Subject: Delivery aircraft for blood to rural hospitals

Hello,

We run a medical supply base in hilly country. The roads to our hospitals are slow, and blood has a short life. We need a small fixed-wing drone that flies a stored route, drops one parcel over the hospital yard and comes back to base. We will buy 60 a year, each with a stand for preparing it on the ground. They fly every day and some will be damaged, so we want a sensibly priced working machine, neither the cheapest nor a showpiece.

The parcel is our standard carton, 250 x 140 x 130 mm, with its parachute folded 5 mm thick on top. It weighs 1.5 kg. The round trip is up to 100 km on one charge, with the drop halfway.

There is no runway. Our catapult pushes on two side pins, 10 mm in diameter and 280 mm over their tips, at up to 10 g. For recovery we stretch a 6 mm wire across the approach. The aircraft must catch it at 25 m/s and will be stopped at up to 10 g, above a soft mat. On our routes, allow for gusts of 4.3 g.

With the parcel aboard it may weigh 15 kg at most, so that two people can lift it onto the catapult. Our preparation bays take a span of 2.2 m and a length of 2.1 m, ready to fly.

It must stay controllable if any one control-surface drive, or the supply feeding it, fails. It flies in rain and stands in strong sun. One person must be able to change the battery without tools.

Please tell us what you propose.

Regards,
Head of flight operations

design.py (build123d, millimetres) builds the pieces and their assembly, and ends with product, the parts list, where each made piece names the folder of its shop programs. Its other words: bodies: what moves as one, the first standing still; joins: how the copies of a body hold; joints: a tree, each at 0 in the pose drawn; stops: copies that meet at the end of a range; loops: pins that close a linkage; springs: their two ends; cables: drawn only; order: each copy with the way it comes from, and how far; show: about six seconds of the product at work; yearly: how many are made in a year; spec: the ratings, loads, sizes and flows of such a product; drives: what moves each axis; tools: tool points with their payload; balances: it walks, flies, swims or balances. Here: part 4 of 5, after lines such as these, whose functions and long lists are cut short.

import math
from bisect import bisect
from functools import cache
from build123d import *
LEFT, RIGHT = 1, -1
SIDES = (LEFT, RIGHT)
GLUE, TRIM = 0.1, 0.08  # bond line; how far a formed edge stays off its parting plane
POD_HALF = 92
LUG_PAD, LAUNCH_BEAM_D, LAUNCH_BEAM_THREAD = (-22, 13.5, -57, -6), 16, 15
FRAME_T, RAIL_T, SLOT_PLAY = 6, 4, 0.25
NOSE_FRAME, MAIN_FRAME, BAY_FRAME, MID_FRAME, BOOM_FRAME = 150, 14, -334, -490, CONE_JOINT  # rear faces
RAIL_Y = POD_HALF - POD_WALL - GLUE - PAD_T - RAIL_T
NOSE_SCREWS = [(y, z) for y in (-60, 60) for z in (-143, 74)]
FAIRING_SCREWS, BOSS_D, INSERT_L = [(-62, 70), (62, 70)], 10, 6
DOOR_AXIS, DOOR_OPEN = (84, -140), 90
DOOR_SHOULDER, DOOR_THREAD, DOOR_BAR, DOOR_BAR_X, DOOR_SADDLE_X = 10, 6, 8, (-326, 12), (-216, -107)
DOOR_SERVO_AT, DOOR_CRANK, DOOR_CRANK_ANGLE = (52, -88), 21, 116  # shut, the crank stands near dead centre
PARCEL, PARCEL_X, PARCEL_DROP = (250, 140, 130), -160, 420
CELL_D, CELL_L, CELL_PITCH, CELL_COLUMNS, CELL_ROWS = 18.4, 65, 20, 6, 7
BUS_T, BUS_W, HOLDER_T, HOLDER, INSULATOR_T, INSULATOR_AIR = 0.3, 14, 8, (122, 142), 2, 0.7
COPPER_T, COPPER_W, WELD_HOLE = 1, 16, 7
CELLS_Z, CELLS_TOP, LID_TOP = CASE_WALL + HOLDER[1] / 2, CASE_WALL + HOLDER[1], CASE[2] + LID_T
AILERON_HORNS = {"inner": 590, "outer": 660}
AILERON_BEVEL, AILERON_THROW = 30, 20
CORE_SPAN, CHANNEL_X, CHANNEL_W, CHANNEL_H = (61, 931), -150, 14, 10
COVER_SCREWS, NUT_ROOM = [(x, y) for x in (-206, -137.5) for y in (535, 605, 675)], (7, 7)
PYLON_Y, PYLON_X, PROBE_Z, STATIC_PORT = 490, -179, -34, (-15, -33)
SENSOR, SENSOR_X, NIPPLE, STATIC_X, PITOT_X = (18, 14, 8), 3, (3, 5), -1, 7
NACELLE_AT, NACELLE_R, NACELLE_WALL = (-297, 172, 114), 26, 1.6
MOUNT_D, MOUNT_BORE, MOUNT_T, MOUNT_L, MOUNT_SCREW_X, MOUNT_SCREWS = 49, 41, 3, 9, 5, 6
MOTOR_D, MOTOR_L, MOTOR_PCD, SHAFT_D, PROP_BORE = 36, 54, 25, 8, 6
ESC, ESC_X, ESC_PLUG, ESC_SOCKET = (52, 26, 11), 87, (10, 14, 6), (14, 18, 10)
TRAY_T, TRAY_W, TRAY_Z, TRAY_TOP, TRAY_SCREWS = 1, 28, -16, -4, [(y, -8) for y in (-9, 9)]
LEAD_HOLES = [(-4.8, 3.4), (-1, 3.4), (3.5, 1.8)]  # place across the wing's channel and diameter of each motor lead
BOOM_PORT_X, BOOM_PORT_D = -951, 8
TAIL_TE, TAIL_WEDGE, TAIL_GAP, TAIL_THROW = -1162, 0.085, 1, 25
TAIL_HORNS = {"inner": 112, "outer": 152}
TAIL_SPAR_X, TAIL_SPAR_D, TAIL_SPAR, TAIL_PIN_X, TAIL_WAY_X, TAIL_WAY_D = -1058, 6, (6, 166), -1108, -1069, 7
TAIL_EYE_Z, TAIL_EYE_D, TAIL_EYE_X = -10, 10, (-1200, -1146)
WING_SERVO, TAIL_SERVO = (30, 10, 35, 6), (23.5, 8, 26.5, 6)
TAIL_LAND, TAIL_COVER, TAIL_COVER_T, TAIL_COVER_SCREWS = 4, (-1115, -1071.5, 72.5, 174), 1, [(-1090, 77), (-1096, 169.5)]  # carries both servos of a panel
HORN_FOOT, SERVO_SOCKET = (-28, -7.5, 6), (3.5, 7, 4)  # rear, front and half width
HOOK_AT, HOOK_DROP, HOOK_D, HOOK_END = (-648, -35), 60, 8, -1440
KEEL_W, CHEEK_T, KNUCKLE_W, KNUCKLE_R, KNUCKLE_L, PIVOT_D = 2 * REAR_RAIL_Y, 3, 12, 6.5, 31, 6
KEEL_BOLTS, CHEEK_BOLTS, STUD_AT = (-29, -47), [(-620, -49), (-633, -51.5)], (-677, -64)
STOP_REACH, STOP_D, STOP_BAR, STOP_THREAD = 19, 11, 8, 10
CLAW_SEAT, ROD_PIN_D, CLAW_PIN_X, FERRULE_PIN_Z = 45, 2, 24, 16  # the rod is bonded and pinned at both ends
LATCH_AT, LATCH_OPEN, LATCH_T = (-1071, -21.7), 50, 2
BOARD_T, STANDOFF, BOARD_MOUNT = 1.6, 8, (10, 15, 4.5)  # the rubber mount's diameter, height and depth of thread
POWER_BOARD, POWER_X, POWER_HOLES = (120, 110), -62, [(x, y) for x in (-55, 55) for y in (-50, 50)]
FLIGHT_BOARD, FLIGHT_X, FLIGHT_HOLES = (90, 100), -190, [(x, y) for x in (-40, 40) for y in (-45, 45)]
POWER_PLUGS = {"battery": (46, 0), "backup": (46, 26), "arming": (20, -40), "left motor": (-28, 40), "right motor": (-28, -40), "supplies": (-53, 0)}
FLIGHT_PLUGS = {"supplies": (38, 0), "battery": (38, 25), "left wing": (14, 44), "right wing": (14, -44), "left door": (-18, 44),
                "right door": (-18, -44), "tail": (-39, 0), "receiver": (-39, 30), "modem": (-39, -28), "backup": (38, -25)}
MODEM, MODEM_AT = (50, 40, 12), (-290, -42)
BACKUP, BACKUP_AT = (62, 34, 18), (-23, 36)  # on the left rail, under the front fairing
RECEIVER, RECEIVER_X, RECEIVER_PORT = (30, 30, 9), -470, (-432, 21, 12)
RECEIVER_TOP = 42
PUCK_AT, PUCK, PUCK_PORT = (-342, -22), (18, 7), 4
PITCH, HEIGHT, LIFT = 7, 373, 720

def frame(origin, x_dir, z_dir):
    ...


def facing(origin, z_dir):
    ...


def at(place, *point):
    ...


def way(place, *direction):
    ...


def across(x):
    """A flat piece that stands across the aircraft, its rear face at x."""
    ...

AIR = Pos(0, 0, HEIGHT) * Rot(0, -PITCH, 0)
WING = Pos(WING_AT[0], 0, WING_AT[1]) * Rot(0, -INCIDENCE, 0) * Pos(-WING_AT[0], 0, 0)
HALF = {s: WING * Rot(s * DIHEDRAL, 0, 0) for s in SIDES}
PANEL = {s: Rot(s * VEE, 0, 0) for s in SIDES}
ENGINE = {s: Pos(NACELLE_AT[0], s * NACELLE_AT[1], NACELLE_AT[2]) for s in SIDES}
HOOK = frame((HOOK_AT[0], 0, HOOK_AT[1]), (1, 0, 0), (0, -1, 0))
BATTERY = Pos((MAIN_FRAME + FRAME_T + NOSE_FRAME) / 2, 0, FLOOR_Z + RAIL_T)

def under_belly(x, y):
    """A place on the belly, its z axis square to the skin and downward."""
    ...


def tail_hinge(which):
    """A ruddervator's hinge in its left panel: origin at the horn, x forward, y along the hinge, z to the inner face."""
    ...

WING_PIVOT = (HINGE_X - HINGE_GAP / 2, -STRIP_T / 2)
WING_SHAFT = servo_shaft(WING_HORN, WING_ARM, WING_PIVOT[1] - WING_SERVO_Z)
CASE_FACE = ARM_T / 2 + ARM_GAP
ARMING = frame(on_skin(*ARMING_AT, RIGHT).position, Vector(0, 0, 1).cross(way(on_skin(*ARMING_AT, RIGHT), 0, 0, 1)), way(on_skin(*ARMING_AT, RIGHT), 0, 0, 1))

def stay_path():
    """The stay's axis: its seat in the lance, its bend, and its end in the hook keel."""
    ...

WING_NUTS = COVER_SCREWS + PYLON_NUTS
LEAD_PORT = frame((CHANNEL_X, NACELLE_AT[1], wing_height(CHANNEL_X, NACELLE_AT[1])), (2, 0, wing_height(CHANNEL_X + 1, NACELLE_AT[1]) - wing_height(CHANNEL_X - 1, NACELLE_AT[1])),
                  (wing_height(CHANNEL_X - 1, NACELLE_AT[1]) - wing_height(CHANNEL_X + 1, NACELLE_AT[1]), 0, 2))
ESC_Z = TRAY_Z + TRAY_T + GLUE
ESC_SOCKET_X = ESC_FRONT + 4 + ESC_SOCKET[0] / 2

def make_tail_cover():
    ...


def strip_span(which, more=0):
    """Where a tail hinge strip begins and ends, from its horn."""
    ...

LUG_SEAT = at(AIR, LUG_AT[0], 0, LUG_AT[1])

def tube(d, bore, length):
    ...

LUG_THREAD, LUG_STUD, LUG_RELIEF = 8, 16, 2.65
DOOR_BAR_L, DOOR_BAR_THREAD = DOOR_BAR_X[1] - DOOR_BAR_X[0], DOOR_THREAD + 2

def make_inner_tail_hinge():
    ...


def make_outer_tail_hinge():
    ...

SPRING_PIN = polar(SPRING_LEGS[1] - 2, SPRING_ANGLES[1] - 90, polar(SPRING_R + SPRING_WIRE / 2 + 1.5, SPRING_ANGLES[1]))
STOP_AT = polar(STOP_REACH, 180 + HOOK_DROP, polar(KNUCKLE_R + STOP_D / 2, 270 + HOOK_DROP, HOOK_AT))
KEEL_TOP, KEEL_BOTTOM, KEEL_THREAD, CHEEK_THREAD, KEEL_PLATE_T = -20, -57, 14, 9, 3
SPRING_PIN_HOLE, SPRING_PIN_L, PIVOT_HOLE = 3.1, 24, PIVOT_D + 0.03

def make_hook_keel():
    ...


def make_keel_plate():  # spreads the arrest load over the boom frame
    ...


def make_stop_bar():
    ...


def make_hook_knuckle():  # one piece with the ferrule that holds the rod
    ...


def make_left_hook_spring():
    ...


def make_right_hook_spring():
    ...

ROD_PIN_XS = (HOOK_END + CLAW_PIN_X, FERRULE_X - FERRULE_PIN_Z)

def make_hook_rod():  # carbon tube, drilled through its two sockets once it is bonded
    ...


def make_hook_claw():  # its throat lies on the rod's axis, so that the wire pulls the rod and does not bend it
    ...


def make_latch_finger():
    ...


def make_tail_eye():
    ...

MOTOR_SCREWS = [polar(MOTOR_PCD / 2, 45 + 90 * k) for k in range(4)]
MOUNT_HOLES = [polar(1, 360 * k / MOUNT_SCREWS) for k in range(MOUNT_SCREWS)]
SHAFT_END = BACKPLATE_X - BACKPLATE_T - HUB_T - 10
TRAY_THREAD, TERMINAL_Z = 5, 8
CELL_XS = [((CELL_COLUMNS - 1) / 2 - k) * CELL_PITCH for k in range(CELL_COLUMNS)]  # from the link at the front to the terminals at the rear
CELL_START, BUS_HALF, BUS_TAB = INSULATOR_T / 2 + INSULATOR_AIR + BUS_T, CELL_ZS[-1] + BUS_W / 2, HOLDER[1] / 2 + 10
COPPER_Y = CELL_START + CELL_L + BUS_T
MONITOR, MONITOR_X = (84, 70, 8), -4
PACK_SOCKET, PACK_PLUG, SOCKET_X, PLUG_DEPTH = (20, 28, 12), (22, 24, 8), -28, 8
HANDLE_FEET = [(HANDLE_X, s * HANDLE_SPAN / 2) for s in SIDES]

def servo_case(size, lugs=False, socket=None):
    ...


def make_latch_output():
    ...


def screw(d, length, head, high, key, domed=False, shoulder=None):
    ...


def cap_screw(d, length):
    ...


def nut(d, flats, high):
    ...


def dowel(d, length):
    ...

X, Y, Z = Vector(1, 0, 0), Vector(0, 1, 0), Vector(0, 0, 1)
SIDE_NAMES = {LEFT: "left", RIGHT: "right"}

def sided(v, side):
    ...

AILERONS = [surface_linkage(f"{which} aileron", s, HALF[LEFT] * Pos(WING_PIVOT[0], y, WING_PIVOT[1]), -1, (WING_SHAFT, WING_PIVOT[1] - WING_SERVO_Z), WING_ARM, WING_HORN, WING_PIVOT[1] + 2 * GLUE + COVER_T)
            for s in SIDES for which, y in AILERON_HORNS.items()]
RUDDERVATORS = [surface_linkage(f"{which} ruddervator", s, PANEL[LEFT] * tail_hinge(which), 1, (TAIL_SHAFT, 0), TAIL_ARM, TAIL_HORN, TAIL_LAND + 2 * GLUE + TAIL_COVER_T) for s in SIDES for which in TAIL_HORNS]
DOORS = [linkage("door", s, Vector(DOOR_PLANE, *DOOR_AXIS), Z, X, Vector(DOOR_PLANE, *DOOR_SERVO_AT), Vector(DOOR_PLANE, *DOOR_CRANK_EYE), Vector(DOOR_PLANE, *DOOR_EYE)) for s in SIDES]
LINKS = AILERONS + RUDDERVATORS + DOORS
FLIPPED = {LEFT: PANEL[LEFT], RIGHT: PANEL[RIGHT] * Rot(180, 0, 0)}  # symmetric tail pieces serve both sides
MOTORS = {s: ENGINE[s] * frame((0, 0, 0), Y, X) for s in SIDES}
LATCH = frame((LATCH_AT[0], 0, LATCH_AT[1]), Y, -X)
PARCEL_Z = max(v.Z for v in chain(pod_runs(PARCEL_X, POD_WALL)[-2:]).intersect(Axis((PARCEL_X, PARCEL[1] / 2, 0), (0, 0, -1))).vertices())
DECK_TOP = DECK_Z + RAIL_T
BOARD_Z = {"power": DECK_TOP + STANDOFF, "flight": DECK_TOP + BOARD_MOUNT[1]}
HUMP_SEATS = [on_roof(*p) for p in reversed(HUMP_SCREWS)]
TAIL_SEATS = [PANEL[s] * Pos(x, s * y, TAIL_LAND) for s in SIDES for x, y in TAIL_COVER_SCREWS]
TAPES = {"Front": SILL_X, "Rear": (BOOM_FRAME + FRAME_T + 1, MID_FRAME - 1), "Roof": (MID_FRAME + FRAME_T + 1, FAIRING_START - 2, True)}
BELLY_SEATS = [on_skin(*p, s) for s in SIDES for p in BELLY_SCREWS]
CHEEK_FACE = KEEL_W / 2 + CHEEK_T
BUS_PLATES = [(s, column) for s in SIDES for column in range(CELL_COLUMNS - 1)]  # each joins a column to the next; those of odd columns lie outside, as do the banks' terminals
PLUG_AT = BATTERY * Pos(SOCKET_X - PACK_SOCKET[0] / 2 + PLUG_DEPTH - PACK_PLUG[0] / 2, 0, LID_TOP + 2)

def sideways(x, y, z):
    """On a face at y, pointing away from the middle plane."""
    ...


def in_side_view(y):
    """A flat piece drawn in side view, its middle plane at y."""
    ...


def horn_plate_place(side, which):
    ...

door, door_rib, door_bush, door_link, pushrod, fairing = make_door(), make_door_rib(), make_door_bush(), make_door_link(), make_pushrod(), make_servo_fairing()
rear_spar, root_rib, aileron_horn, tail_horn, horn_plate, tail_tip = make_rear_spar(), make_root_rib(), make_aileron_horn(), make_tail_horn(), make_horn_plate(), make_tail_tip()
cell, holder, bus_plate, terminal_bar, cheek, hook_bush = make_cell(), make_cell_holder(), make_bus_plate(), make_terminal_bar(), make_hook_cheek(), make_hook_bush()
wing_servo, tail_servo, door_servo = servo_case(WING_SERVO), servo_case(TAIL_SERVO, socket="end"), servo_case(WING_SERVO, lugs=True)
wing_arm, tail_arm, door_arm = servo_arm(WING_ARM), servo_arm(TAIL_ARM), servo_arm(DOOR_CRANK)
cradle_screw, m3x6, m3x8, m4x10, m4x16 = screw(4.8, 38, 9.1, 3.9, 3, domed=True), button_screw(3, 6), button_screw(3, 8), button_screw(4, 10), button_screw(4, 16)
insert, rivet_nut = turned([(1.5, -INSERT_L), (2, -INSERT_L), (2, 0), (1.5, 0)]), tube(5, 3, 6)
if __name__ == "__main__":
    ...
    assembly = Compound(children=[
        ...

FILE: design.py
        *[AIR * FLIPPED[s] * tail_hinge("inner") * Pos(0, strip_span("inner")[0], 0) * make_inner_tail_hinge() for s in SIDES],  # Inner tail hinge
        *[AIR * FLIPPED[s] * tail_hinge("outer") * Pos(0, strip_span("outer")[0], 0) * make_outer_tail_hinge() for s in SIDES],  # Outer tail hinge
        *[AIR * link["case"] * tail_servo for link in RUDDERVATORS],  # Tail servo
        *[AIR * link["arm"] * tail_arm for link in RUDDERVATORS],  # Tail servo arm
        *[AIR * PANEL[s] * Pos(0, 0, TAIL_LAND + GLUE + TAIL_COVER_T / 2) * Rot(180 * (s == RIGHT), 0, 0) * make_tail_cover() for s in SIDES],  # Tail cover
        *[AIR * seat * insert for seat in TAIL_SEATS],  # Insert
        *[AIR * seat * Pos(0, 0, GLUE + TAIL_COVER_T) * m3x6 for seat in TAIL_SEATS],  # Tail cover screw
        *[AIR * link["horn"] * tail_horn for link in RUDDERVATORS],  # Tail horn
        *[AIR * link["fairing"] * fairing for link in RUDDERVATORS],  # Tail servo fairing
        *[AIR * horn_plate_place(s, which) * horn_plate for s in SIDES for which in TAIL_HORNS],  # Horn plate
        AIR * frame((TAIL_EYE_X[0], 0, TAIL_EYE_Z), -Z, X) * make_tail_eye(),  # Tail eye-1
        AIR * LATCH * servo_case(TAIL_SERVO, socket="base"),  # Latch servo-1
        AIR * LATCH * make_latch_output(),  # Latch output-1
        AIR * LATCH * make_latch_finger(),  # Latch finger-1
        AIR * LATCH * Pos(0, 0, LATCH_T / 2) * cap_screw(2, 5),  # Latch screw-1
        AIR * in_side_view(0) * make_hook_keel(),  # Hook keel-1
        AIR * across(BOOM_FRAME + FRAME_T + KEEL_PLATE_T / 2) * make_keel_plate(),  # Keel plate-1
        *[AIR * facing((BOOM_FRAME + FRAME_T + KEEL_PLATE_T, 0, z), X) * cap_screw(5, 20) for z in KEEL_BOLTS],  # Keel bolt
        *[AIR * in_side_view(s * (CHEEK_FACE - CHEEK_T / 2)) * cheek for s in SIDES],  # Hook cheek
        *[AIR * sideways(x, s * CHEEK_FACE, z) * m4x10 for s in SIDES for x, z in [*CHEEK_BOLTS, STOP_AT]],  # Cheek screw
        *[AIR * sideways(STUD_AT[0], s * CHEEK_FACE, STUD_AT[1]) * cap_screw(5, 10) for s in SIDES],  # Launch stud
        *[AIR * facing((STUD_AT[0], s * KEEL_W / 2, STUD_AT[1]), -Y * s) * nut(5, 8, 6.2) for s in SIDES],  # Stud nut
        AIR * Pos(STOP_AT[0], 0, STOP_AT[1]) * make_stop_bar(),  # Stop bar-1
        AIR * facing((STOP_AT[0], -KEEL_W / 2, STOP_AT[1]), Y) * tube(STOP_D, STOP_BAR, KEEL_W),  # Hook bumper-1
        AIR * HOOK * Pos(0, 0, CHEEK_FACE) * screw(5, 2 * CHEEK_FACE + 9.5, 10, 4.5, 3, shoulder=(PIVOT_D, 2 * CHEEK_FACE)),  # Hook pivot-1
        AIR * sideways(HOOK_AT[0], CHEEK_FACE, HOOK_AT[1]) * nut(5, 8, 6.2),  # Pivot nut-1
        AIR * HOOK * make_hook_knuckle(),  # Hook knuckle-1
        *[AIR * sideways(HOOK_AT[0], s * KNUCKLE_W / 2, HOOK_AT[1]) * hook_bush for s in SIDES],  # Hook bush
        AIR * HOOK * Pos(*SPRING_PIN, -SPRING_PIN_L / 2) * dowel(3, SPRING_PIN_L),  # Spring pin-1
        AIR * HOOK * make_left_hook_spring(),  # Left hook spring-1
        AIR * HOOK * make_right_hook_spring(),  # Right hook spring-1
        AIR * Pos(0, 0, HOOK_AT[1]) * make_hook_rod(),  # Hook rod-1
        *[AIR * facing((x, -5, HOOK_AT[1]), Y) * dowel(ROD_PIN_D, 10) for x in ROD_PIN_XS],  # Rod pin
        AIR * Pos(HOOK_END, 0, HOOK_AT[1]) * in_side_view(0) * make_hook_claw(),  # Hook claw-1
    ])


# ---- The product
RED, WHITE, CREAM, TAN, BLACK = "#a3201f paint", "#dedad0 paint", "#dccb9f paint", "#c9a877 paint", "black plastic"
ALUMINIUM, WOOD = "aluminium 6061-T6", "plywood"


def made(names, material, finish, **more):
    return {n: {"folder": n.lower().replace(" ", "_"), "material": material, "finish": finish, **more} for n in names.split(", ")}


def bought(names, what, finish=None, grams=None, **more):
    return {n: {"bought": what, **({"finish": finish} if finish else {}), **({"grams": grams} if grams else {}), **more} for n in names.split(", ")}


def thread(d, start, end, male=False):
    return {"male": male, "d": d, "pitch": {2: 0.4, 2.5: 0.45, 3: 0.5, 4: 0.7, 5: 0.8, 6: 1, 8: 1.25}[d], "from": list(start), "to": list(end)}


SMALL_SERVO = "digital servo 6 V 0.5 N m, 8 mm, steel gears, ball-raced, sealed, with a keyed socket for its lead"
THIN_SERVO = "digital servo 6 V 1 N m, 10 mm, steel gears, ball-raced, sealed"
MOTOR = "brushless outrunner motor 3654 in a fixed vented can, 450 rpm/V, 12S 750 W, two ball bearings, shaft with left-hand thread"
ARMING_SET = "arming plug with grip and panel socket 90 A, anti-spark, with a 5.6 ohm precharge contact"
PIECES = {
    **made("Cradle base, Front post, Rear post, Cross board, Gusset", WOOD, "teak"),
    **made("Left pod half, Right pod half, Nose cover, Battery hatch, Antenna fairing, Nacelle, Tail tip, Left wing tip, Right wing tip", "ASA", WHITE),
    **made("Door, Belly cover, Side disc", "ASA", "#d6cdb8 paint"),
    **made("Front fairing, Rear fairing, Tail cone, Tail joiner", "ASA", CREAM),
    **made("Pylon", "resin", CREAM),
    **made("Left tail panel, Right tail panel, Inner ruddervator, Outer ruddervator", "ASA", TAN),
    **made("Lance, Spinner, Tail servo fairing", "ASA", "white plastic"),
    **made("Left upper skin, Right upper skin, Left lower skin, Right lower skin", "ASA", RED),
    **made("Left trailing edge, Right trailing edge, Left inner aileron, Left outer aileron, Right inner aileron, Right outer aileron", "cedar", RED),
    **made("Left wing core, Right wing core", "foam", "#b9cfe0 plastic"),
    **made("Inner aileron hinge, Outer aileron hinge", "fabric", "#a3201f plastic", flexible=True),
    **made("Inner tail hinge, Outer tail hinge", "fabric", "#c9a877 plastic", flexible=True),
    **made("Nose frame, Main frame, Bay frame, Mid frame, Boom frame, Side rail, Avionics deck, Battery floor, Rear spar, Spar web", WOOD, "plywood"),
    **made("Root rib, Centre rib, Bay liner, Crank stop, Boom socket, Wing servo fairing, Left hatch sill, Right hatch sill", "ASA", BLACK),
    **made("Battery case, Battery lid, Cell holder", "ABS V0", BLACK),
    **made("Aileron horn, Horn foot, Tail horn, Horn plate, Door rib, Door saddle", "ABS", BLACK),
    **made("Tail cover", "ABS", TAN),
    **made("Hook bush", "acetal (POM)", "white plastic"),
    **made("Door bush", "brass C360", "brass"),
    **made("Wing beam, Launch beam, Door bar, Rear rail, Lug pad, Lug plate, Hook keel, Keel plate, Hook cheek, Stop bar, Hook claw, Tail eye, Motor mount", ALUMINIUM, "aluminium"),
    **made("Launch pin", "aluminium 7075-T6", "aluminium"),
    **made("Hook knuckle", "alloy steel 42CrMo4", "zinc steel"),
    **made("Spinner backplate", ALUMINIUM, "dark grey paint"),
    **made("Controller tray", "aluminium 5052-H32", "aluminium"),
    **made("Servo cover", ALUMINIUM, RED),
    **made("Stay", "aluminium 5052-H32", "#a8662c paint"),
    **made("Pushrod, Door link, Latch finger, Air probe", "stainless steel 304", "stainless steel"),
    **made("Left hook spring, Right hook spring", "stainless spring steel 301", "stainless steel", flexible=True),
    **made("Bus plate, Terminal bar", "steel DC01", "nickel"),
    **made("Collector, Link bar", "copper", "copper"),
    **made("Bank insulator", "PC V0", "grey plastic"),
    **made("Power board, Flight board", "FR4", "green plastic"),
    **bought("Nose band", "rubber band 8 x 1.5, 600 round when slack", "#3f6b42 plastic", 9, material="rubber EPDM"),
    **bought("Hatch band", "rubber strap 8 x 1.5 with T ends, 300 long when slack", "#3f6b42 plastic", 5, material="rubber EPDM"),
    **bought("Hook bumper", "rubber tube 11 x 8", "black rubber", 2, material="rubber EPDM"),
    **bought("Upper spar cap, Lower spar cap", "carbon fibre strip 15 x 2", BLACK, 67, material="carbon fibre"),
    **bought("Boom", "carbon fibre tube 30 x 28", WHITE, 85, material="carbon fibre"),
    **bought("Root tape", "glass tape 25 wide, laid in epoxy", RED, 2, material="fabric"),
    **bought("Front seam tape, Rear seam tape, Roof seam tape", "glass tape 25 wide, laid in epoxy", "#d8d6c4 plastic", 1.5, material="fabric"),
    **bought("Saddle seal", "self-adhesive closed-cell foam strip 6 x 2", "black rubber", 0.4, material="foam"),
    **bought("Nose seal", "self-adhesive closed-cell foam sheet 4 thick", "black rubber", 2, material="foam"),
    **bought("Lead grommet", "rubber grommet for a hole of 20, for three leads", "black rubber", 1, material="rubber EPDM"),
    **bought("Tail spar", "carbon fibre tube 6 x 4", BLACK, 4, material="carbon fibre"),
    **bought("Hook rod", "carbon fibre tube 8 x 4", BLACK, 44, material="carbon fibre"),
    **bought("Parcel", "cardboard box with insulation, three blood bags and paper parachute", "#b5352c paint", 1500, material="card", prop=True),
    **bought("Cell", "lithium-ion cell 18650, 3.6 V 3.3 Ah, nickel-plated steel can", "#4a8f5c plastic", 47, material="steel DC01"),
    **bought("Battery monitor", "battery protection board 12S 80 A with 100 A fuse, balancer and thermistor", "blue plastic", 85),
    **bought("Backup battery", "backup battery lithium-ion 11.1 V 0.85 Ah 10 A with protection, thermistor, 5 V charger and enable input", "blue plastic", 78),
    **bought("Battery handle", "bow handle 96 centres, M4", BLACK, 18, material="PA6-GF30", threads=[thread(4, (0, y, 0), (0, y, 10)) for _, y in HANDLE_FEET]),
    **bought("Vent membrane", "self-adhesive burst vent membrane 26, opens at 0.05 bar", "white plastic", 0.2),
    **bought("Battery socket", "keyed socket 90 A with data pins", "yellow plastic", 10),
    **bought("Battery plug", "keyed plug 90 A, anti-spark, with data pins", "yellow plastic", 9),
    **bought("Battery strap", "hook tape 20 x 460", BLACK, 10, material="fabric", flexible=True),
    **bought("Strap flap", "loop tape 20 x 270", BLACK, 6, material="fabric", flexible=True),
    **bought("Arming socket", ARMING_SET, "grey plastic", 14),
    **bought("Arming plug", ARMING_SET, "#e0862a plastic", 10),
    **bought("Modem", "mobile data modem and backup radio 5 V 3 W", "grey plastic", 45),
    **bought("Modem antenna", "button antenna 18 x 7 with coaxial lead", BLACK, 3),
    **bought("Satellite receiver", "satellite receiver with patch antenna and compass 5 V, with a keyed socket for its lead", BLACK, 18),
    **bought("Airspeed sensor", "differential pressure sensor module 5 V, two nipples, with a keyed socket for its lead", BLACK, 4),
    **bought("Motor controller", "brushless motor controller 75 V 40 A, sensorless, with current limit, speed governor and blind-mate plug", "blue plastic", 48),
    **bought("Controller socket", "keyed blind-mate socket 30 A with signal pins and lead-in", "yellow plastic", 4),
    **bought("Motor stator", MOTOR, "dark grey paint", 115, threads=[*(thread(3, (*p, 0), (*p, 6)) for p in MOTOR_SCREWS), *(thread(3, (*p, MOTOR_L), (*p, MOTOR_L - TRAY_THREAD - 0.5)) for p in TRAY_SCREWS)]),
    **bought("Motor rotor", MOTOR, "steel", 78, threads=[thread(PROP_BORE, (0, 0, SHAFT_END), (0, 0, SHAFT_END + 12), True)]),
    **bought("Propeller", "pusher propeller 8.3 x 5.5 inch", BLACK, 14, material="PA6-GF30"),
    **bought("Propeller nut", "lock nut M6, left-hand thread", "zinc steel", 2.5, material="steel", threads=[thread(PROP_BORE, (0, 0, 0), (0, 0, 7))]),
    **bought("Wing servo", THIN_SERVO, "dark grey paint", 26),
    **bought("Wing servo arm", THIN_SERVO, BLACK, 2),
    **bought("Door servo", THIN_SERVO + ", with lugs", "dark grey paint", 27),
    **bought("Door crank", THIN_SERVO + ", with lugs", BLACK, 2),
    **bought("Tail servo", SMALL_SERVO, BLACK, 9),
    **bought("Tail servo arm", SMALL_SERVO, BLACK, 1),
    **bought("Latch servo", SMALL_SERVO + ", square shaft", BLACK, 9),
    **bought("Latch output", SMALL_SERVO + ", square shaft", "steel", 1, threads=[thread(2, (0, 0, LATCH_T / 2 - 0.1), (0, 0, -6))]),
    **bought("Hook pivot", "shoulder screw 6 x 50 M5, alloy steel 12.9, zinc flake", "zinc steel", 15, threads=[thread(5, (0, 0, -2 * CHEEK_FACE), (0, 0, -2 * CHEEK_FACE - 9.5), True)]),
    **bought("Door pivot", "shoulder screw 4 x 10 M3", "stainless steel", 2, threads=[thread(3, (0, 0, -DOOR_SHOULDER), (0, 0, -DOOR_SHOULDER - DOOR_THREAD), True)]),
    **bought("Rod keeper", "push-on retaining clip for 2 mm wire", "blackened steel", 0.1),
    **bought("Grommet", "rubber grommet for a hole of 8, bore 5", "black rubber", 0.3, material="rubber EPDM"),
    **bought("Rivet nut", "flush rivet nut M3", "stainless steel", 0.6, threads=[thread(3, (0, 0, 0), (0, 0, 6))]),
    **bought("Board spacer", "hexagon spacer M3 x 8", "brass", 1.3, threads=[thread(3, (0, 0, 0), (0, 0, STANDOFF))]),
    **bought("Board mount", "vibration mount 10 x 15, blind M3 threads 4.5 deep", "black rubber", 2.5,
             threads=[thread(3, (0, 0, z), (0, 0, z + BOARD_MOUNT[2])) for z in (0, BOARD_MOUNT[1] - BOARD_MOUNT[2])]),
    # Screws in tapped metal and inserts are set with thread locker
    **{name: {"bought": what} for what, names in {
        "TAPPING 4.8x38": ["Cradle screw"], "INSERT M3x6": ["Insert"], "ISO7380 M2.5x6": ["Nacelle screw"], "ISO7380 M3x5": ["Board screw"], "ISO7380 M3x6": ["Servo cover screw", "Tail cover screw", "Pylon screw", "Tray screw"],
        "ISO7380 M3x8": ["Cover screw", "Deck screw", "Motor screw"], "ISO7380 M3x12": ["Frame screw"], "ISO7380 M3x14": ["Servo screw"], "ISO7380 M3x25": ["Stop screw"], "ISO7380 M4x10": ["Cheek screw", "Rail screw", "Handle screw"],
        "ISO7380 M4x12": ["Lug screw"], "ISO7380 M4x16": ["Beam screw"], "ISO4762 M2x5": ["Latch screw"], "ISO4762 M2.5x12": ["Spinner screw"], "ISO4762 M4x45": ["Boom pin"],
        "ISO4762 M5x10": ["Launch stud"], "ISO4762 M5x20": ["Keel bolt"], "ISO4762 M5x25": ["Wing bolt"], "ISO10511 M3": ["Servo nut"], "ISO10511 M4": ["Boom nut"],
        "ISO7040 M5": ["Pivot nut", "Stud nut"], "ISO7089 M5": ["Wing washer"], "ISO7089 M6": ["Propeller washer"], "ISO2338 3x24": ["Spring pin"], "ISO2338 2x10": ["Rod pin"],
        "ISO2338 3x20": ["Tail pin"]}.items() for name in names},
}
PIECES["Servo cover screw"]["finish"], PIECES["Tail cover screw"]["finish"], PIECES["Pylon screw"]["finish"] = RED, TAN, CREAM
PIECES["Wing servo fairing"]["folder"] = PIECES["Tail servo fairing"]["folder"] = "servo_fairing"
PIECES["Launch pin"]["threads"] = [thread(LUG_THREAD, (0, 0, -LUG_STUD), (0, 0, -LUG_RELIEF), True)]
PIECES["Launch beam"]["threads"] = [thread(LUG_THREAD, (0, s * (POD_HALF + GLUE), 0), (0, s * (POD_HALF + GLUE - LAUNCH_BEAM_THREAD), 0)) for s in SIDES]
PIECES["Door bar"]["threads"] = [thread(3, (0, 0, z), (0, 0, z + DOOR_BAR_THREAD)) for z in (0, DOOR_BAR_L - DOOR_BAR_THREAD)]


def copies(name, count, first=1):
    return [f"{name}-{k}" for k in range(first, first + count)]


def world(point):
    return [round(v, 4) for v in at(AIR, *point)]


def toward(direction):
    return [round(v, 6) for v in way(AIR, *direction).normalized()]


def put(names, direction=None, travel=None, **more):
    return {"put": names.split(", ") if isinstance(names, str) else names, **({"from": toward(direction), "travel": travel} if direction is not None else {}), **more}


def joined(how, one, others):
    return [[one, other, how] for other in (others.split(", ") if isinstance(others, str) else others)]


bodies, joins, joints, loops, drives = {"cradle": [], "airframe": []}, [], [], [], []


def hinge(name, on, moves, point, axis, **more):
    joints.append({"name": name, "type": "hinge", "on": on, "moves": moves, "at": world(point), "axis": toward(axis), **more})


def keepers(link):
    return copies("Rod keeper", 2, 2 * [other["name"] for other in LINKS].index(link["name"]) + 1)


def led(names, *moves):
    return {"put": names, "path": [list(way(AIR, *move)) for move in moves]}


def hooked_in(link, pushrod, *way_out):
    return [led([pushrod], link["along"] * 7, *way_out), led(keepers(link), link["along"] * -3.5, *way_out)]


def link_drive(link, moving, servo, arm, pushrod, span, rated, peak, speed, axis=None, **more):
    """A surface or door that a servo works through its arm and a pushrod."""
    name = link["name"]
    bodies.update({name: moving, f"{name} arm": [arm], f"{name} rod": [pushrod, *keepers(link)]})
    joins.extend(joined("clamp", pushrod, keepers(link)))
    hinge(name, "airframe", name, link["hinge"], axis or link["along"], range=span, **more)
    hinge(f"{name} servo", "airframe", f"{name} arm", link["arm"].position, link["along"])
    hinge(f"{name} rod", f"{name} arm", f"{name} rod", link["rod"].position, link["along"])
    loops.append({"between": [f"{name} rod", name], "at": world(link["eye"]), "axis": toward(link["along"])})
    drives.append({"joint": name, "by": [servo, arm], "rated": rated, "peak": peak, "speed": speed})


bodies["cradle"] = ["Cradle base-1", *copies("Front post", 2), "Rear post-1", "Cross board-1", "Gusset-1", *copies("Cradle screw", 7)]
joins += joined("glue", "Cradle base-1", "Gusset-1, Cross board-1")
joints.append({"name": "take-off", "type": "slide", "on": "cradle", "moves": "airframe", "at": list(LUG_SEAT), "axis": [0, 0, 1], "range": [0, LIFT], "lifts_off": True, "comes_out": True})
battery_order, spar_order, wing_order, tail_order, door_order, engine_order = [], [], [], [], [], []

for k, s in enumerate(SIDES, 1):
    side, Side, out = SIDE_NAMES[s], SIDE_NAMES[s].title(), Y * s
    up, span = way(HALF[s], 0, 0, 1), way(HALF[s], 0, s, 0)
    lower, upper, core, rear_spar_copy = f"{Side} lower skin-1", f"{Side} upper skin-1", f"{Side} wing core-1", f"Rear spar-{k}"
    pair = (2 * k - 1, 2 * k)

    # Wing
    for skin in (lower, upper):
        joins += joined("glue", skin, [core, rear_spar_copy, f"Root rib-{k}", "Centre rib-1", f"{Side} wing tip-1"])
    joins += [j for cap in ("Upper spar cap-1", "Lower spar cap-1") for j in joined("glue", cap, [core, f"Root rib-{k}", f"Spar web-{k}"])]
    joins += joined("glue", f"Spar web-{k}", [core, f"Root rib-{k}", "Centre rib-1"]) + joined("glue", lower, ["Lower spar cap-1", f"Saddle seal-{k}"])
    joins += joined("glue", rear_spar_copy, [f"{Side} trailing edge-1"]) + joined("glue", upper, [f"Nacelle-{k}", lower, "Upper spar cap-1", "Root tape-1", "Nose seal-1", f"Lead grommet-{k}"])
    spar_order += [{"group": f"{side} web", "steps": [put(f"Spar web-{k}"), put(f"Root rib-{k}", -span, 70), put(core, up, 40)]}, put(f"@{side} web", span, 30)]
    wing_order += [put(rear_spar_copy, -X, 20), put(lower, -up, 30), put(upper, up, 40), put(f"{Side} wing tip-1", span, 30), put(f"{Side} trailing edge-1", -X, 20),
                   put(f"Saddle seal-{k}", -up, 10), put(f"Lead grommet-{k}", up, 10)]
    cover, nuts = f"Servo cover-{k}", copies("Rivet nut", len(WING_NUTS), len(BELLY_SEATS + HUMP_SEATS) + len(WING_NUTS) * (k - 1) + 1)
    joins += joined("crimp", lower, nuts)
    wing_order += [{"group": f"{side} servos", "steps": [put(cover), *(put([f"Wing servo-{n}", f"Wing servo arm-{n}"], up, 25) for n in pair)]},
                   put(nuts, -up, 10), put(f"@{side} servos", -up, 30), put(copies("Servo cover screw", len(COVER_SCREWS), len(COVER_SCREWS) * (k - 1) + 1), -up, 10)]
    joins += joined("glue", f"Pylon-{k}", [f"Air probe-{k}", f"Airspeed sensor-{k}"])  # the nipples are sealed into their seats
    wing_order += [{"group": f"{side} pylon", "steps": [put(f"Pylon-{k}"), put(f"Airspeed sensor-{k}", up, 15), put(f"Air probe-{k}", way(HALF[s], 1, 0, 0), 40)]},
                   put(f"@{side} pylon", -up, 20), put(copies("Pylon screw", 2, pair[0]), -up, 10)]
    for n, which in zip(pair, AILERON_HORNS):
        link, surface, strip_copy = AILERONS[n - 1], f"{Side} {which} aileron-1", f"{which.title()} aileron hinge-{k}"
        link_drive(link, [surface, f"Aileron horn-{n}", f"Horn foot-{n}"], f"Wing servo-{n}", f"Wing servo arm-{n}", f"Pushrod-{n}", [-AILERON_THROW, AILERON_THROW], 0.5, 0.78, 400, flexes=strip_copy)
        joins += joined("glue", cover, [f"Wing servo-{n}", f"Wing servo fairing-{n}"]) + joined("glue", strip_copy, [lower, surface]) + joined("glue", surface, [f"Aileron horn-{n}", f"Horn foot-{n}"])
        wing_order += [put(strip_copy, -up, 10), put(surface, up, 20), put(f"Horn foot-{n}", -up, 10), put(f"Aileron horn-{n}", -up, 20), *hooked_in(link, f"Pushrod-{n}", link["out"] * 20), put(f"Wing servo fairing-{n}", -up, 25)]

    # Motor and propeller
    spinning = [f"Motor rotor-{k}", f"Spinner backplate-{k}", f"Propeller-{k}", f"Propeller washer-{k}", f"Propeller nut-{k}", f"Spinner-{k}", *copies("Spinner screw", 2, pair[0])]
    bodies[f"{side} propeller"] = spinning
    hinge(f"{side} propeller", "airframe", f"{side} propeller", ENGINE[s].position, X)
    drives.append({"joint": f"{side} propeller", "by": [f"Motor stator-{k}", f"Motor rotor-{k}"], "rated": 0.25, "peak": 0.36, "speed": 108000})
    joins += [[f"Controller tray-{k}", f"Motor controller-{k}", "glue"], [f"Nacelle-{k}", f"Controller socket-{k}", "glue"]]  # the controller on heat-conducting tape
    engine_order += [{"group": f"{side} motor", "steps": [put(f"Motor mount-{k}"), put([f"Motor stator-{k}", f"Motor rotor-{k}"], X, 90), put(copies("Motor screw", 4, 4 * k - 3), -X, 12),
                                                          put(f"Controller tray-{k}", X, 10), put(copies("Tray screw", 2, pair[0]), X, 10), put(f"Motor controller-{k}", Z, 20)]},
                     {"group": f"{side} nacelle", "steps": [put(f"Nacelle-{k}"), put(f"Controller socket-{k}", -X, 140), put(f"@{side} motor", -X, 135),
                                                            *(put(f"Nacelle screw-{MOUNT_SCREWS * (k - 1) + i + 1}", way(MOTORS[s], *p, 0), 12) for i, p in enumerate(MOUNT_HOLES))]}]
    wing_order += [put(f"@{side} nacelle", Z, 40)]

    # Tail
    panel, tail_span, inward = f"{Side} tail panel-1", way(PANEL[s], 0, s, 0), way(PANEL[s], 0, 0, 1)
    pins, inserts = copies("Tail pin", 3, 3 * k - 2), copies("Insert", 2, len(NOSE_SCREWS + FAIRING_SCREWS) + pair[0])
    joins += joined("press", panel, inserts)  # knurled and melted in
    joins += joined("glue", "Tail joiner-1", [panel, f"Tail spar-{k}", pins[0]]) + joined("glue", panel, [f"Tail spar-{k}", f"Tail tip-{k}", *pins]) + joined("glue", f"Tail tip-{k}", pins[1:])
    tail_order += [put([f"Tail spar-{k}", pins[0]], tail_span, 30), put(panel, tail_span, 160), put(pins[1:], tail_span, 25), put(f"Tail tip-{k}", tail_span, 20), put(inserts, inward, 10),
                   {"group": f"{side} tail servos", "steps": [put(f"Tail cover-{k}"), *(put([f"Tail servo-{n}", f"Tail servo arm-{n}"], -inward, 25) for n in pair)]},
                   put(f"@{side} tail servos", inward, 25), put(copies("Tail cover screw", 2, pair[0]), inward, 10)]
    for n, which in zip(pair, TAIL_HORNS):
        link, surface, strip_copy = RUDDERVATORS[n - 1], f"{which.title()} ruddervator-{k}", f"{which.title()} tail hinge-{k}"
        aft = -way(link["case"], 1, 0, 0)
        link_drive(link, [surface, f"Tail horn-{n}", f"Horn plate-{n}"], f"Tail servo-{n}", f"Tail servo arm-{n}", f"Pushrod-{n + 4}", [-TAIL_THROW, TAIL_THROW], 0.3, 0.43, 400, flexes=strip_copy)
        joins += joined("glue", f"Tail cover-{k}", [f"Tail servo-{n}", f"Tail servo fairing-{n}"]) + joined("glue", panel, [strip_copy])
        joins += joined("glue", surface, [f"Tail horn-{n}", f"Horn plate-{n}", strip_copy])
        tail_order += [put(strip_copy, aft, 15), put(surface, -X, 20), put(f"Tail horn-{n}", inward, 20), put(f"Horn plate-{n}", -inward, 10),
                       *hooked_in(link, f"Pushrod-{n + 4}", link["out"] * 20), put(f"Tail servo fairing-{n}", inward, 25)]

    # Door
    ribs, bushes, pivots = copies("Door rib", 2, pair[0]) + copies("Door saddle", 2, pair[0]), copies("Door bush", 2, pair[0]), copies("Door pivot", 2, pair[0])
    link_drive(DOORS[k - 1], [f"Door-{k}", f"Door bar-{k}", *ribs, *pivots], f"Door servo-{k}", f"Door crank-{k}", f"Door link-{k}", [0, DOOR_OPEN], 0.6, 1.2, 270, axis=X * s)
    joins += joined("glue", f"Door-{k}", ribs) + joined("glue", f"Door bar-{k}", ribs + pivots) + [[bushes[0], "Bay frame-1", "glue"], [bushes[1], "Main frame-1", "glue"]]  # the pivots with thread locker
    door_order += [{"group": f"{side} door", "steps": [put(f"Door-{k}"), put(ribs, Vector(0, -s, 2), 40), put(f"Door bar-{k}", X, 350)]},
                   put(bushes[0], X, 10), put(bushes[1], -X, 10), put(f"@{side} door", -Z, 60),
                   put(pivots[0], -X, 20), put(pivots[1], X, 20), *hooked_in(DOORS[k - 1], f"Door link-{k}", out * -DOOR_SERVO_AT[0], X * -70)]

    # Pod
    joins += joined("glue", f"{Side} pod half-1", ["Nose frame-1", "Main frame-1", "Bay frame-1", "Mid frame-1", "Boom frame-1", f"Lug pad-{k}", f"{Side} hatch sill-1", *(f"{name} seam tape-1" for name in TAPES)])
    joins += joined("crimp", f"{Side} pod half-1", [*copies("Rivet nut", 3, 3 * k - 2), f"Rivet nut-{len(BELLY_SEATS) + k}"]) + joined("glue", f"Side rail-{k}", copies("Bay liner", 2))
    joins += joined("glue", f"Side rail-{k}", f"Nose frame-1, Main frame-1, Bay frame-1, Avionics deck-1, Lug pad-{k}, Launch beam-1") + joined("glue", f"Rear rail-{k}", "Bay frame-1, Mid frame-1, Boom frame-1")
    joins += [["Hatch band-1", f"Lug plate-{k}", "tie"]]  # stretched on, with its knob hooked under the plate
    joins += [["Launch beam-1", f"Lug pad-{k}", "glue"], ["Battery hatch-1", f"{Side} pod half-1", "rests"], ["Rear fairing-1", f"{Side} trailing edge-1", "glue"], [f"Hook bush-{k}", "Hook knuckle-1", "press"]]

    # Battery bank: the nickel-plated strips are spot-welded to the cells
    bank = copies("Cell", CELL_COLUMNS * CELL_ROWS, (k - 1) * CELL_COLUMNS * CELL_ROWS + 1)
    plates = {column: f"Bus plate-{n}" for n, (b, column) in enumerate(BUS_PLATES, 1) if b == s}
    columns = [bank[c * CELL_ROWS:(c + 1) * CELL_ROWS] for c in range(CELL_COLUMNS)]
    joins += [j for c, name in plates.items() for j in joined("weld", name, columns[c] + columns[c + 1])]
    for n, column in zip(pair, (0, -1)):
        joins += joined("weld", f"Terminal bar-{n}", columns[column]) + [[f"Terminal bar-{n}", f"Collector-{n}", "solder"]]
        battery_order += [{"group": f"terminal {n}", "steps": [put(f"Terminal bar-{n}"), put(f"Collector-{n}", out, 10)]}]
    joins += [j for name in copies("Cell holder", 2, pair[0]) for j in joined("glue", name, [columns[c][r] for c in (0, -1) for r in (0, -1)]) + [[name, "Battery case-1", "glue"]]]
    joins += [["Link bar-1", f"Collector-{pair[0]}", "solder"]]
    battery_order += [{"group": f"{side} bank", "steps": [put(f"Cell holder-{pair[0]}"), put(bank, out, 20), put(f"Cell holder-{pair[1]}", out, 20), put([p for c, p in plates.items() if c % 2 == 0], -out, 10),
                                                         put([p for c, p in plates.items() if c % 2], out, 10), put(f"@terminal {pair[1]}", out, 10)]}]

joins += joined("glue", "Battery case-1", "Battery lid-1") + joined("glue", "Battery lid-1", "Battery socket-1, Vent membrane-1, Vent membrane-2") + joined("glue", "Battery monitor-1", "Cell holder-1, Cell holder-3")
joins += joined("glue", "Battery floor-1", "Nose frame-1, Main frame-1") + joined("rests", "Battery case-1", "Battery floor-1") + joined("glue", "Bank insulator-1", "Battery case-1")
joins += joined("glue", "Battery strap-1", "Battery floor-1") + joined("tie", "Strap flap-1", "Battery strap-1, Battery lid-1")  # drawn tight and pressed on, hook to loop
joins += joined("press", "Nose cover-1", copies("Insert", 4)) + joined("press", "Front fairing-1", copies("Insert", 2, 5))  # knurled and melted in
joins += joined("glue", "Backup battery-1", "Side rail-1")  # on hook-and-loop tape
joins += joined("glue", "Modem-1", "Avionics deck-1") + joined("glue", "Satellite receiver-1", "Antenna fairing-1") + joined("glue", "Modem antenna-1", "Right pod half-1")  # on foam tape
joins += joined("glue", "Right pod half-1", "Side disc-1, Lance-1, Arming socket-1, Left pod half-1") + joined("glue", "Stay-1", "Lance-1, Hook keel-1")
joins += joined("tie", "Nose band-1", "Nose cover-1, Battery hatch-1")  # stretched on
joins += joined("glue", "Boom socket-1", "Mid frame-1, Rear rail-1, Rear rail-2, Boom nut-1") + joined("glue", "Tail cone-1", "Boom frame-1") + joined("glue", "Tail joiner-1", "Boom-1, Tail eye-1, Latch servo-1")
joins += joined("glue", "Hook rod-1", "Hook knuckle-1, Hook claw-1") + [["Rod pin-1", "Hook claw-1", "glue"], ["Rod pin-2", "Hook knuckle-1", "glue"], ["Hook knuckle-1", "Spring pin-1", "glue"]]
joins += joined("press", "Arming plug-1", "Arming socket-1") + joined("press", "Battery plug-1", "Battery socket-1")  # held by their sprung contacts and pulled by hand
joins += joined("glue", "Centre rib-1", "Upper spar cap-1, Lower spar cap-1")

bodies["hook"] = ["Hook knuckle-1", *copies("Hook bush", 2), "Spring pin-1", *copies("Rod pin", 2), "Hook rod-1", "Hook claw-1"]
bodies["hook latch"] = ["Latch output-1", "Latch finger-1", "Latch screw-1"]
bodies["parcel"] = ["Parcel-1"]
hinge("hook latch", "airframe", "hook latch", LATCH.position, -X, range=[0, LATCH_OPEN])
hinge("hook", "airframe", "hook", HOOK.position, -Y, range=[0, HOOK_DROP], after={"take-off": LIFT, "hook latch": LATCH_OPEN}, holds_by=["Latch finger-1", "Hook rod-1"])
drives.append({"joint": "hook latch", "by": ["Latch servo-1", "Latch output-1"], "rated": 0.3, "peak": 0.5, "speed": 400})
joints.append({"name": "drop", "type": "slide", "on": "airframe", "moves": "parcel", "at": world((PARCEL_X, 0, PARCEL_Z)), "axis": toward(-Z), "range": [0, PARCEL_DROP], "comes_out": True,
               "after": {"take-off": LIFT, "left door": DOOR_OPEN, "right door": DOOR_OPEN}, "holds_by": ["Door-1", "Parcel-1"], "loose": True})

order = [
    {"group": "cradle", "steps": [put("Cradle base-1"), {"put": ["Gusset-1", "Cross board-1"], "from": [0, 0, 1], "travel": 20}, {"put": ["Rear post-1"], "from": [-1, 0, 0], "travel": 20},
                                  {"put": copies("Cradle screw", 3, 5), "from": [-1, 0, 0], "travel": 45},
                                  *({"put": names, "from": [0, s, 0], "travel": 45} for k, s in enumerate(SIDES, 1) for names in ([f"Front post-{k}"], copies("Cradle screw", 2, 2 * k - 1)))]},
    *battery_order,
    {"group": "link", "steps": [put("Link bar-1"), put("@terminal 1", Y, 10), put("@terminal 3", -Y, 10)]},
    {"group": "cell block", "steps": [put("@link"), put("@left bank", -X, 140), put("@right bank", -X, 140), put("Battery monitor-1", Z, 20)]},
    {"group": "battery lid", "steps": [put("Battery lid-1"), put("Battery handle-1, Vent membrane-1, Vent membrane-2", Z, 10), put(copies("Handle screw", 2), -Z, 15)]},
    {"group": "battery", "steps": [put("Battery case-1"), put("Bank insulator-1", Z, 170), put("@cell block", Z, 170), put("@battery lid", Z, 20), put("Battery socket-1", Z, 20)]},
    {"group": "avionics", "steps": [put("Avionics deck-1"), put(copies("Board spacer", 4) + copies("Board mount", 4) + ["Modem-1"], Z, 20), put(copies("Deck screw", 8), -Z, 15),
                                    put("Power board-1, Flight board-1", Z, 20), put(copies("Board screw", 8), Z, 15)]},
    {"group": "nose", "steps": [put("Nose cover-1"), put(copies("Insert", 4), -X, 10), put("Nose frame-1", -X, 20), put(copies("Frame screw", 4), -X, 15)]},
    {"group": "front fairing", "steps": [put("Front fairing-1"), put(copies("Insert", 2, 5), X, 10)]},
    {"group": "bay frame", "steps": [put("Bay frame-1"), put("Door servo-1, Door crank-1", X, 50), put("Door servo-2, Door crank-2", X, 50), put(copies("Crank stop", 2), X, 20), put(copies("Servo screw", 2) + copies("Stop screw", 2), X, 40), put(copies("Servo nut", 4), -X, 10),
                                     put(copies("Rear rail", 2), X, 290)]},
    {"group": "boom frame", "steps": [put("Boom frame-1"), put("Hook keel-1", -X, 20), put("Keel plate-1", X, 10), put(copies("Keel bolt", 2), X, 25)]},
    {"group": "knuckle", "steps": [put("Hook knuckle-1"), put("Hook bush-1, Spring pin-1", Y, 25), put("Left hook spring-1", Y, 20),
                                   put("Hook bush-2", -Y, 15), put("Right hook spring-1", -Y, 20)]},
    {"group": "stop", "steps": [put("Stop bar-1"), put("Hook bumper-1", Y, 40)]},
    *({"group": f"{SIDE_NAMES[s]} half", "steps": [put(f"{SIDE_NAMES[s].title()} pod half-1"), *(put(f"Rivet nut-{n}", way(BELLY_SEATS[n - 1], 0, 0, 1), 10) for n in range(3 * k - 2, 3 * k + 1)),
                                                   put(f"Rivet nut-{len(BELLY_SEATS) + k}", way(HUMP_SEATS[k - 1], 0, 0, 1), 10), put(f"{SIDE_NAMES[s].title()} hatch sill-1", -Y * s, 20)]} for k, s in enumerate(SIDES, 1)),
    *(step for step in tail_order if "group" in step),
    {"group": "tail", "steps": [put("Tail joiner-1"), *(step for step in tail_order if "put" in step), put("Tail eye-1", -X, 25), put("Latch servo-1, Latch output-1", -Z, 20), put("Latch finger-1", -X, 8), put("Latch screw-1", -X, 8)]},
    *engine_order,
    *(step for step in spar_order + wing_order if "group" in step),
    {"group": "wing", "steps": [put("Centre rib-1"), *(step for step in spar_order if "put" in step), put("Lower spar cap-1", way(WING, 0, 0, -1), 20), put("Upper spar cap-1", way(WING, 0, 0, 1), 20),
                                *(step for step in wing_order if "put" in step), put("Root tape-1", Z, 10), put("Nose seal-1", X + Z, 15), put("Rear fairing-1", Z, 30)]},
    *(step for step in door_order if "group" in step),
    {"group": "lance", "steps": [put("Lance-1"), put("Stay-1", stay_path()[1] - stay_path()[0], 25)]},
    {"group": "antenna", "steps": [put("Antenna fairing-1"), put("Satellite receiver-1", -Z, 30)]},

    {"group": "aircraft", "steps": [
        put("@avionics"), put("Side rail-1", Y, 20), put(copies("Wing beam", 2), -Y, 20), put(copies("Beam screw", 2), Y, 20), put("Side rail-2", -Y, 20), put(copies("Beam screw", 2, 3), -Y, 20),
        put(copies("Bay liner", 2), -Z, 110), put("@bay frame", -X, 30), put("Main frame-1", X, 150), led(["Backup battery-1"], Y * -20, Z * 80), put("Parcel-1", -Z, 160),
        *(step for step in door_order if "put" in step), put("Battery floor-1", X, 150), put("@nose", X, 30), put("Battery strap-1", -Z, 170),
        put("Mid frame-1", -X, 130), put("Boom socket-1", Z, 80), put("Boom nut-1", Z, 10), put("@boom frame", -X, 45), put(copies("Rail screw", 2), Y, 15), put(copies("Rail screw", 2, 3), -Y, 15),
        put("Launch beam-1", Y, 190), put("Lug pad-1", Y, 15), put("Lug pad-2", -Y, 15), put("@left half", Y, 130),
        put("Front seam tape-1, Rear seam tape-1, Roof seam tape-1", -Y, 110), put("@right half", -Y, 130), put("Tail cone-1", -X, 90),
        put("Boom-1", -X, 260), put("Boom pin-1", -Z, 50), put("Grommet-1", -Z, 8), put("Modem antenna-1", -Z, 10),
        *(put(names, Y * s, 25) for k, s in enumerate(SIDES, 1) for names in ([f"Lug plate-{k}"], copies("Lug screw", 3, 3 * k - 2), [f"Launch pin-{k}"])),
        put("Belly cover-1", Vector(-0.3, 0, -1), 70), *(put(f"Cover screw-{n}", way(seat, 0, 0, 1), 12) for n, seat in enumerate(BELLY_SEATS, 1)), put("@antenna", Z, 30),
        *(put(f"Cover screw-{n}", way(seat, 0, 0, 1), 35) for n, seat in enumerate(HUMP_SEATS, len(BELLY_SEATS) + 1)),
        put("Hook cheek-1", Vector(-0.3, 0, -1), 50), put(copies("Cheek screw", 2), Y, 15), put("@knuckle", Vector(-1, 0, -0.2), 60), put("@stop", -Z, 20), put("Cheek screw-3", Y, 15),
        put("Hook cheek-2", Vector(-0.3, 0, -1), 50), put(copies("Cheek screw", 3, 4), -Y, 15), put("Hook pivot-1", -Y, 70), put("Pivot nut-1", Y, 15),
        put("Launch stud-1", Y, 15), put("Stud nut-1", -Y, 9), put("Launch stud-2", -Y, 15), put("Stud nut-2", Y, 9),
        put("Arming socket-1, Arming plug-1", way(ARMING, 0, 0, 1), 25), put("Side disc-1", way(ARMING, 0, 0, 1), 25), put("@lance", -Y, 40),
        put("@tail", -X, 70), put("Hook rod-1", -X, 780), put("Hook claw-1", -X, 50), put(copies("Rod pin", 2), Y, 15),
        put("@wing", Z, 80), *(put(copies(name, 4), way(WING, 0, 0, 1), 40) for name in ("Wing washer", "Wing bolt")), put("@front fairing", Z, 40), put(copies("Frame screw", 2, 5), X, 15),
        put("@battery", Z, 200), put("Strap flap-1", Z, 80), put("Battery plug-1", -X, 10),
        put("Battery hatch-1", Z, 40), put("Hatch band-1", in_place="tied"), put("Nose band-1", in_place="tied"),  # the bands are stretched on
        *(put(names, -X, 50) for k in (1, 2) for names in ([f"Spinner backplate-{k}"], [f"Propeller-{k}"], [f"Propeller washer-{k}"], [f"Propeller nut-{k}"], [f"Spinner-{k}"], copies("Spinner screw", 2, 2 * k - 1)))]},
    put("@cradle"),
    {"put": ["@aircraft"], "from": [0, 0, 1], "travel": 200},
]


def placed(steps_):
    return [name for step in steps_ for name in (placed(step["steps"]) if "group" in step else step["put"]) if not name.startswith("@")]


bodies["airframe"] = [name for name in placed(order) if not any(name in members for members in bodies.values())]

# Supply rails
#   43 V (50.4 V charged), 36 A peak: battery (12S7P, 1000 Wh; 100 A fuse, 80 A monitor, balance leads and thermistor inside) -> plug -> power board shunt
#       -> arming plug, which precharges -> surge clamp -> a 30 A fuse for each motor -> its controller -> three phases to the motor.
#       Each controller is set to 17 A (0.36 N m) and 18000 rpm at most; the propeller takes 0.35 N m there in a climb, and 0.18 N m in cruise.
#       Pulling the arming plug cuts both motors.
#   Avionics bus: from the battery ahead of the motor path, or from the backup battery (11.1 V), each through a 10 A fuse and a diode -> a fuse for each converter.
#       The flight board holds the backup battery on from launch to landing, and charges it from 5 V.
#   6 V A, 5 A: power board -> a plane of the flight board -> inner ailerons, inner ruddervators, left door, hook latch (a resettable fuse and a three-core lead each).
#   6 V B, 5 A: power board -> a plane of the flight board -> outer ailerons, outer ruddervators, right door (likewise).
#   5 V, 1 A: power board -> flight board, satellite receiver, modem (a coaxial lead to its antenna), both airspeed sensors.
#   3.3 V for processor, inertial units, barometer and log is made from whichever of these three rails is up.
#   The flight board's timer outputs command servos and motor controllers; the battery monitor reports on its own lead.
cables = []


def lead(d, colour, *corners):
    """A lead along straight runs, with bends of a little over three diameters."""
    corners, through = [Vector(c) for c in corners], []
    runs = [(b - a).normalized() for a, b in zip(corners, corners[1:])]
    for corner, before, after in zip(corners[1:], runs, runs[1:]):
        cut = 3.15 * d * math.tan(math.radians(before.get_angle(after)) / 2)
        through += [(corner - before * cut, before), (corner + after * cut, after)]
    through = [(corners[0], runs[0]), *through, (corners[-1], runs[-1])]
    cables.append({"d": d, "finish": f"{colour} plastic", "through": [["airframe", world(p), toward(v)] for p, v in through]})


def from_board(which, x, place, z, dx, dy):
    return tuple(Vector(x + place[0] + dx, place[1] + dy, height) for height in (BOARD_Z[which] + BOARD_T + 1, z))


def from_flight(name, z, dx=0, dy=0):
    return from_board("flight", FLIGHT_X, FLIGHT_PLUGS[name], z, dx, dy)


def from_power(name, z, dx=0, dy=0):
    return from_board("power", POWER_X, POWER_PLUGS[name], z, dx, dy)


PLUG_FACE = at(PLUG_AT, -PACK_PLUG[0] / 2, 0, PACK_PLUG[2] / 2)
LEAD_Z = CELLS_TOP + MONITOR[2] / 2


def in_pack(d, colour, *corners):
    lead(d, colour, *(at(BATTERY, *c) for c in corners))


for s, column in BUS_PLATES:  # balance leads, from the upper edge of each strip
    x, top = CELL_XS[column] - CELL_PITCH / 2, CELLS_Z + BUS_HALF
    if column % 2:
        y = s * (COPPER_Y - BUS_T / 2)
        in_pack(0.8, "grey", (x + 12 * (x < 0), y, top), (x + 12 * (x < 0), y, LEAD_Z), (x + 12 * (x < 0), s * MONITOR[1] / 2, LEAD_Z))
    else:
        in_pack(0.8, "grey", (0.8 * x, s * (CELL_START - BUS_T / 2), top - 1), (0.8 * x, s * (CELL_START - BUS_T / 2), CELLS_TOP + GLUE))
in_pack(0.8, "grey", (CELL_XS[0], 0, CELLS_TOP + COPPER_T), (CELL_XS[0], 0, LEAD_Z), (MONITOR_X + MONITOR[0] / 2, 0, LEAD_Z))
in_pack(1.5, "white", (SOCKET_X, 0, CELLS_TOP + MONITOR[2]), (SOCKET_X, 0, LID_TOP))
for s, colour in ((LEFT, "black"), (RIGHT, "red")):
    lead(4.5, colour, PLUG_FACE + Y * 3.6 * s, *from_power("battery", PLUG_FACE.Z, dy=3.6 * s)[::-1])
    in_pack(4.5, colour, (CELL_XS[-1] + 4, s * COPPER_Y, LEAD_Z), (CELL_XS[-1] + 10, s * MONITOR[1] / 2, LEAD_Z))
    in_pack(4.5, colour, (SOCKET_X, 5 * s, CELLS_TOP + MONITOR[2]), (SOCKET_X, 5 * s, LID_TOP))
    lead(4, colour, *from_power("arming", 36, dx=3.6 * s), (-75, -12 + 2.5 * s, 35), (-255, -12 + 2.5 * s, 32), (-320, -16 + 2.5 * s, 16), (-375, -28 + 2.5 * s, 6),
         at(ARMING, 5.5 * s, 0, -42), at(ARMING, 5.5 * s, 0, -16))
    lead(2.2, colour, *from_power("backup", BACKUP_AT[1], dy=2.5 * s), (POWER_X + POWER_PLUGS["backup"][0] + 1.5 * s, RAIL_Y - BACKUP[2], BACKUP_AT[1]))
lead(2.2, "white", PLUG_FACE + Y * 9, (5, 9, PLUG_FACE.Z), (-40, 16, 30), *from_flight("battery", 30)[::-1])
lead(1.8, "white", *from_flight("backup", 20), (-95, -20, 20), (-45, 30, 24), (-45, RAIL_Y - BACKUP[2], 24))
for colour, y in (("red", -4), ("orange", 0), ("grey", 4)):  # 6 V A and 6 V B, each with its return; 5 V with the current signal
    lead(3.6, colour, *from_power("supplies", 28, dy=y), *from_flight("supplies", 28, dy=y)[::-1])
lead(2.2, "black", *from_flight("modem", 20), (-290, FLIGHT_PLUGS["modem"][1], 20), (-290, FLIGHT_PLUGS["modem"][1], DECK_TOP + MODEM[2]))
lead(1.8, "black", at(under_belly(*PUCK_AT), 0, 0, 1), at(under_belly(*PUCK_AT), 0, 0, -20), (-378, -38, -120), (-378, -38, 0), (MODEM_AT[0] - MODEM[0] / 2, -38, 0))
lead(2.2, "black", *from_flight("receiver", 20), (-345, 27, 18), (-385, RECEIVER_PORT[1], 12), (*RECEIVER_PORT[:2], 12),
     (*RECEIVER_PORT[:2], RECEIVER_TOP - 5), (RECEIVER_X + RECEIVER[0] / 2, 12, RECEIVER_TOP - 5))
for colour, y in (("red", -1.4), ("black", 0), ("orange", 1.4)):
    lead(1.3, colour, *from_flight("tail", 18, dy=y), (-300, y, 14), (-430, y + 6, -7), (-520, y + 6, -7), (-600, y, -7), (BOOM_PORT_X, y, -7),
         (BOOM_PORT_X, y, LATCH_AT[1] - 1), (-1000, 4 + y, LATCH_AT[1]),
         at(LATCH, 4 + y, 0, -CASE_FACE - TAIL_SERVO[2] - SERVO_SOCKET[0]))
for k, s in enumerate(SIDES, 1):
    side = SIDE_NAMES[s]

    def wing(x, y, z):
        return at(HALF[s], x, s * y, z)

    def into_wing(x, y, z):  # each wing lead lies in a loop on the deck, so that the wing lifts far enough to unplug it
        return wing(x, y, -32), wing(x, y, z)

    def into_nacelle(n):
        hole = sided(at(HALF[LEFT] * LEAD_PORT, LEAD_HOLES[n][0], 0, 0), s)
        socket = at(ENGINE[s], ESC_SOCKET_X + ESC_SOCKET[0] / 2, 0, ESC_Z + (2.2, 5.8, 8.6)[n])
        return wing(CHANNEL_X + LEAD_HOLES[n][0], NACELLE_AT[1], 8.6), (hole.X, socket.Y, socket.Z), socket

    for n, (colour, dy) in enumerate((("red", -3), ("black", 3))):
        lead(3.4, colour, *from_power(f"{side} motor", 24, dx=1.2 * dy), (-114, s * (62 + dy), 24), (-200 - dy, s * (62 + dy), 28), (-200 - dy, s * (21 + dy), 28),
             *into_wing(CHANNEL_X + LEAD_HOLES[n][0], 21 + dy, 8.6), *into_nacelle(n))
    lead(1.8, "white", *from_flight(f"{side} wing", 23, dx=6), (-232, s * 44, 23), (-232, s * 26, 23), *into_wing(CHANNEL_X + LEAD_HOLES[2][0], 26, 8.6), *into_nacelle(2))
    for colour, y in (("yellow", -4), ("blue", 0), ("green", 4)):
        lead(3.2, colour, *(at(ENGINE[s], x, y, z) for x, z in ((ESC_X - 14, ESC_Z + ESC[2]), (ESC_X - 14, TERMINAL_Z), (MOTOR_L, TERMINAL_Z))))
    for n, (which, x) in enumerate(zip(AILERON_HORNS, (CHANNEL_X - 4.5, CHANNEL_X - 1))):
        y = AILERON_HORNS[which] - CASE_FACE - WING_SERVO[2] + 6
        lead(2.2, "orange", *from_flight(f"{side} wing", 20, dx=-6 + 4 * n), (-222 - 3 * n, s * (48 + 3 * n), 20), (-222 - 3 * n, s * 29, 20), *into_wing(x, 29, 3.4), wing(x, y, 3.4), wing(WING_PIVOT[0] + WING_SHAFT - WING_SERVO[3] + WING_SERVO[0], y, 3.4))
    lead(2.2, "grey", *from_flight(f"{side} wing", 20, dx=2), (-218, s * 46, 20), (-218, s * 30, 20), *into_wing(CHANNEL_X + 3.5, 30, 3.4), wing(CHANNEL_X + 3.5, PYLON_Y - 3, 3.4), wing(PYLON_X + SENSOR_X + SENSOR[0] / 2, PYLON_Y - 3, 3.4))
    for n, link in enumerate(RUDDERVATORS[2 * k - 2:2 * k]):
        depth, end = 1.3 - 2.6 * n, at(link["case"], TAIL_SERVO[0] - TAIL_SERVO[3], 0, -CASE_FACE - TAIL_SERVO[2] + 9)
        span_at, y = (end - PANEL[s].position).dot(way(PANEL[s], 0, s, 0)), s * (3.6 + 2.6 * n)
        lead(2.2, "orange", *from_flight("tail", 20, dy=y), (-400, y, 7), (-560, y, 7), *(at(PANEL[s], x, s * along, depth) for x, along in ((-700, 3), (TAIL_WAY_X, 3), (TAIL_WAY_X, span_at + n))), end)
    base = at(DOORS[k - 1]["case"], 14, 0, -CASE_FACE - WING_SERVO[2])
    lead(2.2, "orange", *from_flight(f"{side} door", 17), (base.X - 14, base.Y - 4 * s, 14), base - X * 14, base)

PROPELLERS = [f"{side} propeller" for side in SIDE_NAMES.values()]


def flying(second, **moves):
    return {**{name: 720 * second for name in PROPELLERS}, **{name.replace("_", " "): value for name, value in moves.items()}}


def steering(roll, pitch):
    return {**{link["name"]: roll * AILERON_THROW for link in AILERONS}, **{link["name"]: pitch * TAIL_THROW * link["side"] for link in RUDDERVATORS}}
